Packaging and machine-tending lines use robots to lift flat, hard parts: sheet metal, plastic panels, coated board. The line builder needs a vacuum suction cup for these grippers. It seals on the part, holds it steady during the move and lets go cleanly. It is a wear part, rubbed against edges and dusty faces all shift, and a fitter changes it at the line with one key.

The cup fits an existing mounting. A hollow M6 x 1 screw enters from the work side. Its head is 10 mm across and 2.5 mm thick, with a shoulder 7 mm across and 3.5 mm long under it, 8 mm in all below the head, and a 3 mm air bore. It threads into a holder ending in a spigot 10 mm across and 1.6 mm long. The spigot lies flush inside an 18 x 10.5 x 1.6 mm washer. The screw is tightened until its shoulder locks on the spigot.

The maker is a rubber moulding shop. Its presses only open straight, and operators load and trim by hand.

| Need | Target or limit |
|---|---|
| Payload, gripped face level, 60 kPa below atmosphere | 0.75 kg, factor 4 on the lip's nominal area |
| Clear flat patch on the part | 30 mm across |
| Height error taken up by the cup | at least 1.5 mm |
| Relaxed height, washer face to part | at most 13 mm |
| Metal to gripped part | at least 1.5 mm |
| Mass of the wear part | at most 3 g |
| Temperature, short spells | -20 to 60 °C |
| Chemicals | dust and light oil; no acids or alkalis |
| Volume | 50,000 a year |
| Works cost | at most €0.60 |

**Design reasoning**

**How large the lip must be**

The payload weighs 0.75 x 9.81 = 7.36 N. With a factor of 4, the vacuum must pull 29.4 N. At 60 kPa that takes 29.4 / 0.06 = 490 mm², a circle 25 mm across. A 20 mm lip has 314 mm² and carries only 0.48 kg on the same terms. A 30 mm lip carries more, but it spreads as it flattens and runs off the 30 mm patch. The lip is 25 mm.

The factor is a nominal one. As the lip rolls flat, the seal line can move inward. If it retreats to a 15 mm circle, the pull is 177 mm² x 0.06 = 10.6 N, still above the weight but only 1.4 times it. So the resting face inside the lip must not be made small.

**One shallow skirt, not a bellows or a deep bell**

The cup has to take up 1.5 mm of height error and then hold the part still. A bellows gives more travel, but one more fold, with two 1 mm walls and a 2 mm gap, adds 4 mm. That makes an 11 mm cup 15 mm high, over the 13 mm limit. The fold is also an undercut on the outside, which needs side cores or a forced strip from the cavity.

A bell 4 mm deep fits the height. Its skirt would have to turn about 40 degrees to lie flat, and its sealing edge would stretch by about 12%. That suits curved parts, and these are flat. A dish 2 mm deep turns only about 22 degrees. Its sealing edge starts at 24.6 mm, and the lip spreads to about 26 mm, inside the patch.

The travel is passive: vacuum bends the skirt and the rubber springs back on venting. I estimate 10 to 18 N to flatten it, depending on hardness, against about 28 N available at 60 kPa. The hanging payload takes 7.36 N of that, so a skirt needing 18 N would leave only about 3 N to hold the part on the floor. This is still to be tested, and the hardness set by it before release.

**A flat ring for the part to rest on**

If the dish's cone ran straight into the recess for the screw head, the part would land on a narrow edge. Instead, the cone stops at a flat floor 15 mm across. After the recess and its rounded mouth are taken out, a ring 2.2 mm wide remains, with 88 mm² of area. Even if the whole 29.4 N pressed on it, the pressure would be 0.33 MPa. The part stops there after 2 mm of travel.

**A rim that wears well and parts cleanly**

The skirt thins from about 1.6 mm, where its root blend ends, to 0.6 mm at the rim. The thin rim follows the part and the thicker root springs it back. The back slopes at 38 degrees and runs into the boss through a 3 mm radius, so the bending root has no sharp notch on its back.

The rim face leans in by 20 degrees toward the part. With the dish's slope, this gives the sealing edge an angle of about 87 degrees. An upright rim would leave 67 degrees, with less rubber behind the edge that rubs. The lean also puts the cup's widest line at the rim's upper edge, 0.56 mm above the sealing edge. The mould parts there, and hand trimming stays off the seal.

**The clamped web is the gasket**

With the screw home, the gap from its head to the washer face is 3.5 + 1.6 - 1.6 = 3.5 mm. The web of rubber in that gap both holds the cup and seals it. A separate sealing ring would add a piece to buy and to lose, against the cost aim.

The web is moulded 4.2 mm thick, so it is squeezed by 0.7 mm, or 17%. Held to 0.2 mm either way, and with 0.05 mm on the shoulder, the squeeze stays between 11 and 22%. A 4.0 mm web moulded 0.2 mm thin would keep only 0.3 mm, or 8%. At a rubber stiffness of about 3 MPa, 17% gives roughly 0.5 MPa of sealing pressure against 0.06 MPa of vacuum.

A steel ring moulded into the web would stiffen it. A ring 15 mm outside, 7 mm inside and 1 mm thick weighs 1.1 g, which takes the cup past 3 g. It would also have to be placed by hand in every cavity. The web stays plain rubber.

The payload tries to pull the head through the web. Round the 10 mm head, the squeezed web has π x 10 x 3.5 = 110 mm² in shear, so 7.36 N gives 0.07 MPa.

**Hole, pocket and boss**

The 6 mm hole passes the thread and stretches over the 7 mm shoulder. The screw fills it and carries the air in its own 3 mm bore, so the cup does not throttle the air. The pocket is 10 mm across for the head and 4.8 mm deep. That leaves the head 4.8 - 2.5 = 2.3 mm above the dish floor before tightening, and tightening lifts it further. The pocket's inner corner has a 0.5 mm radius against tearing, and the lower mouths of pocket and hole have 0.3 mm.

The boss is 17 mm across, which leaves 3.5 mm of wall round the pocket. Its top edge has a 2 mm round, leaving a flat 13 mm across. The spigot bears on that flat round the hole, and the washer bears on the ring outside it and steadies the boss. The cup is 11 mm high.

**Rubber and moulding**

Silicone would stand the temperature easily but tears and wears too soon on sheet edges. Nitrile stands oil and costs less, but wears faster than urethane. I choose a millable polyester urethane of 55 to 70 Shore A. It suits dust, light oil and short spells from -20 to 60 °C. Acids and alkalis attack it, and the brief excludes them.

Casting liquid urethane needs mixing and a long cure for each pour. An injection tool adds runners and gates to its cost, which works against the €0.60 aim. Compression moulding needs only a pair of round inserts for each cavity, repeated across one mould, and a weighed slug in each.

The cavity forms the top, the boss and the skirt's back. The core forms rim, dish, pocket and hole. Every surface opens along the axis, so there are no slides, and the soft cup strips off without draft. The core pin shuts on the cavity at the top of the hole, so that edge stays sharp and is trimmed along with the rim.

**Fitting and changing**

The cup is one piece and needs no assembly. The fitter pushes the screw in from the dish, lays the washer on the boss, enters the spigot and turns the screw until the shoulder locks. That leaves 8 - 3.5 = 4.5 mm of thread engaged. The screw is the only fastener, so one key does it. Air runs through the screw, so no hose joins the cup.

**Check against the brief**

- Payload 0.75 kg, factor 4 on nominal area: met at the 25 mm nominal lip. A lip moulded at 24.5 mm gives 3.8. I estimate the real pull-off at about 19 N, or 2.6 times the load, to be tested.
- Steady hold and clean release: not shown. The buyer must be asked for the robot's acceleration and the hold worked out with it; release is to be tested.
- 30 mm patch: met, about 26 mm when flat.
- Height error: met, 2 mm.
- Height: met, 11 mm.
- Metal to part, at least 1.5 mm: met. With the screw home it is 9 - 3.5 - 2.5 = 3.0 mm, and the grip takes about 0.33 / 3 x 9 = 1.0 mm of that.
- Mass: met. 1.9 cm³ x 1.2 g/cm³ is about 2.3 g, and the cup is rated at 2.5 g.
- Temperature, dust, light oil and wear: to be tested. The limits are for short spells only.
- Volume: to be tested in the press; the multi-cavity mould serves it.
- Cost: not costed. Rubber, press time and trimming must be added up against the €0.60. The single piece, the plain web and the slide-free mould serve it.

Two trade-offs remain. Clamping draws the lip in by an estimated 0.3 mm across. And the cup relies on the spigot: on a flat-ended holder with the washer fitted, the screw's head would travel 4.2 + 1.6 - 3.5 = 2.3 mm before locking, pushing the web into the washer's empty bore. On such a holder the washer must be left out.

design.py (build123d, millimetres) builds the pieces and their assembly, and ends with product, the parts list, where each made piece names the folder of its shop programs. Its other words: bodies: what moves as one, the first standing still; order: each copy with the way it comes from, and how far; show: about six seconds of the product at work; part_of: the larger machine; limbs: a latch, tab or flap that bends as part of its piece; yearly: how many are made in a year; spec: the ratings, loads, sizes and flows of such a product; tools: tool points with their payload; tolerances: datums, sizes and fits that matter, by piece.

FILE: design.py
"""Urethane vacuum suction cup, 25 mm, with the shallow lip for flat, hard work.

One moulding, sold bare. The holder's hollow M6 screw goes in from the dish,
clamps the boss against the holder's spigot and the washer round it, and carries the air.
"""

from math import asin, atan2, cos, degrees, hypot, pi, radians, sin, tan

from build123d import *


# Boss
HEIGHT = 11  # lip to the top face, which bears on the holder's spigot and washer
BOSS_D = 17
BOSS_ROUND = 2

LIP_D = 25
SKIRT_ANGLE = 38  # its back, against the plane of the lip
BLEND_R = 3  # into the boss
RIM_T = 0.6
RIM_LEAN = 20  # the rim leans in, so that its lower edge meets the work first

# Dish
DISH_DEPTH = 2  # the lip's stroke
FLOOR_D = 15  # flat ring on which the work comes to rest

# The mounting, sold apart. The holder ends in a tapped spigot that fills the washer's bore and lies flush
# with it. The screw is tightened until its shoulder locks on the spigot's end, metal on metal
SHOULDER_L = 3.5  # 7 across, on the hollow M6 x 1 pad screw: head 10 x 2.5, 8 long under it
AIR_BORE = 3  # the screw's passage
SPIGOT_L = 1.6  # 10 across, so it backs the rubber over the whole head
WASHER_T = 1.6  # ISO 7092 size 10, 18 x 10.5; it steadies the boss outside the spigot
CLAMP_GAP = SHOULDER_L + SPIGOT_L - WASHER_T  # from the head to the washer's face, with the screw home

# Seat of the screw; the web above its head is the cup's own gasket
HOLE_D = 6  # passes the thread and stretches over the shoulder
POCKET_D = 10  # takes the head
SQUEEZE = 0.7  # a sixth of the web
GRIP = CLAMP_GAP + SQUEEZE  # the web as moulded
GRIP_TOLERANCE = 0.2  # each way; the squeeze stays between 11 and 22%
POCKET_ROUND = 0.5  # against tearing
LEAD_IN = 0.3  # rounds at the lower mouths of pocket and hole

# The skirt's flex
FLEX_Z = 2.5  # the rubber bends all through its root
FLEX_TOP = 3.5
SECTOR_W = 8

# Rating, with the gripped face level: a quarter of the vacuum's force on the lip's nominal area
VACUUM_KPA = 60
SAFETY = 4

RIM_Z = RIM_T * cos(radians(RIM_LEAN))  # the widest line
SEAL_D = LIP_D - 2 * RIM_T * sin(radians(RIM_LEAN))
SKIRT_TOP = RIM_Z + (LIP_D - BOSS_D) / 2 * tan(radians(SKIRT_ANGLE))
SEAT_Z = HEIGHT - GRIP
RATED_N = VACUUM_KPA / 1000 * pi / 4 * LIP_D**2 / SAFETY

# The angle that brings the sealing edge level with the dish's floor
SKIRT_W = (SEAL_D - FLOOR_D) / 2
FLEX_ANGLE = round(degrees(atan2(FLEX_Z, SKIRT_W) - asin((FLEX_Z - DISH_DEPTH) / hypot(SKIRT_W, FLEX_Z))), 1)


def ring(builder, d, z):
    """The round edge of that diameter at that height."""
    circles = builder.edges().filter_by(GeomType.CIRCLE)
    return [e for e in circles if abs(2 * e.radius - d) < 0.01 and abs(e.arc_center.Z - z) < 0.01]


def make_suction_cup():
    with BuildPart() as cup:
        # Dish, rim, skirt and boss
        with BuildSketch(Plane.XZ):
            Polygon(
                (0, DISH_DEPTH),
                (FLOOR_D / 2, DISH_DEPTH),
                (SEAL_D / 2, 0),
                (LIP_D / 2, RIM_Z),
                (BOSS_D / 2, SKIRT_TOP),
                (BOSS_D / 2, HEIGHT),
                (0, HEIGHT),
                align=None,
            )
        revolve(axis=Axis.Z)
        fillet(ring(cup, BOSS_D, HEIGHT), BOSS_ROUND)
        fillet(ring(cup, BOSS_D, SKIRT_TOP), BLEND_R)

        # Hole and pocket for the screw, from the floor of the dish
        with Locations(Plane(origin=(0, 0, DISH_DEPTH), z_dir=(0, 0, -1))):
            CounterBoreHole(HOLE_D / 2, POCKET_D / 2, SEAT_Z - DISH_DEPTH)
        fillet(ring(cup, POCKET_D, SEAT_Z), POCKET_ROUND)
        fillet(ring(cup, POCKET_D, DISH_DEPTH) + ring(cup, HOLE_D, SEAT_Z), LEAD_IN)
    return cup.part


def skirt_sector(number, i, j):
    """The part of the skirt toward (i, j), which vacuum bends up until the work meets the dish's floor."""
    inner = SECTOR_W / 2 if i and j else FLOOR_D / 2
    (x0, x1), (y0, y1) = (sorted((k * inner, k * LIP_D)) if k else (-SECTOR_W / 2, SECTOR_W / 2) for k in (i, j))
    out = Vector(i, j, 0).normalized()
    return {
        "name": f"skirt {number}",
        "of": "Suction cup-1",
        "box": [[x0, y0, -1], [x1, y1, FLEX_TOP]],
        "at": [out.X * FLOOR_D / 2, out.Y * FLOOR_D / 2, FLEX_Z],
        "axis": [out.Y, -out.X, 0],
        "range": [0, FLEX_ANGLE],
    }


AROUND = [(1, 0), (1, 1), (0, 1), (-1, 1), (-1, 0), (-1, -1), (0, -1), (1, -1)]
SKIRT = [skirt_sector(number, i, j) for number, (i, j) in enumerate(AROUND, 1)]


def flex(share, seconds):
    """The whole skirt goes to that share of its stroke."""
    return {"move": {sector["name"]: share * FLEX_ANGLE for sector in SKIRT}, "seconds": seconds}


if __name__ == "__main__":
    suction_cup = make_suction_cup()
    assembly = Compound(children=[
        Location((0, 0, 0)) * suction_cup,  # Suction cup-1
    ])

product = {
    "name": "Urethane vacuum suction cup, 25 mm",
    "yearly": 50000,  # an estimate, for this size and rubber
    "part_of": "vacuum gripper of a handling robot",
    "pieces": {
        "Suction cup": {"folder": "suction_cup", "material": "rubber", "finish": "#2a389e rubber"},
    },
    "bodies": {"cup": ["Suction cup-1"]},
    "limbs": SKIRT,
    "order": [{"put": ["Suction cup-1"]}],
    "show": [flex(0.25, 1.5), flex(1, 1), flex(1, 2), flex(0, 1.5)],
    "tolerances": {
        "Suction cup": {
            "datums": [[POCKET_D / 2, 0, HEIGHT], [HOLE_D / 2, 0, HEIGHT - GRIP / 2]],
            "features": [{"at": [(HOLE_D + POCKET_D) / 4, 0, SEAT_Z], "place": GRIP_TOLERANCE}],
        },
    },
    "tools": [{"on": "Suction cup-1", "at": [0, 0, DISH_DEPTH], "payload_kg": round(RATED_N / 9.81, 2)}],
    "spec": {
        "size": [LIP_D, LIP_D, HEIGHT],
        "grams": 2.5,
        "celsius": [-20, 60],  # both for short times only
        "flows": [{"of": "air", "bar": -VACUUM_KPA / 100, "in": [0, 0, DISH_DEPTH / 2], "out": [0, 0, HEIGHT - 1], "bore": AIR_BORE}],
    },
}
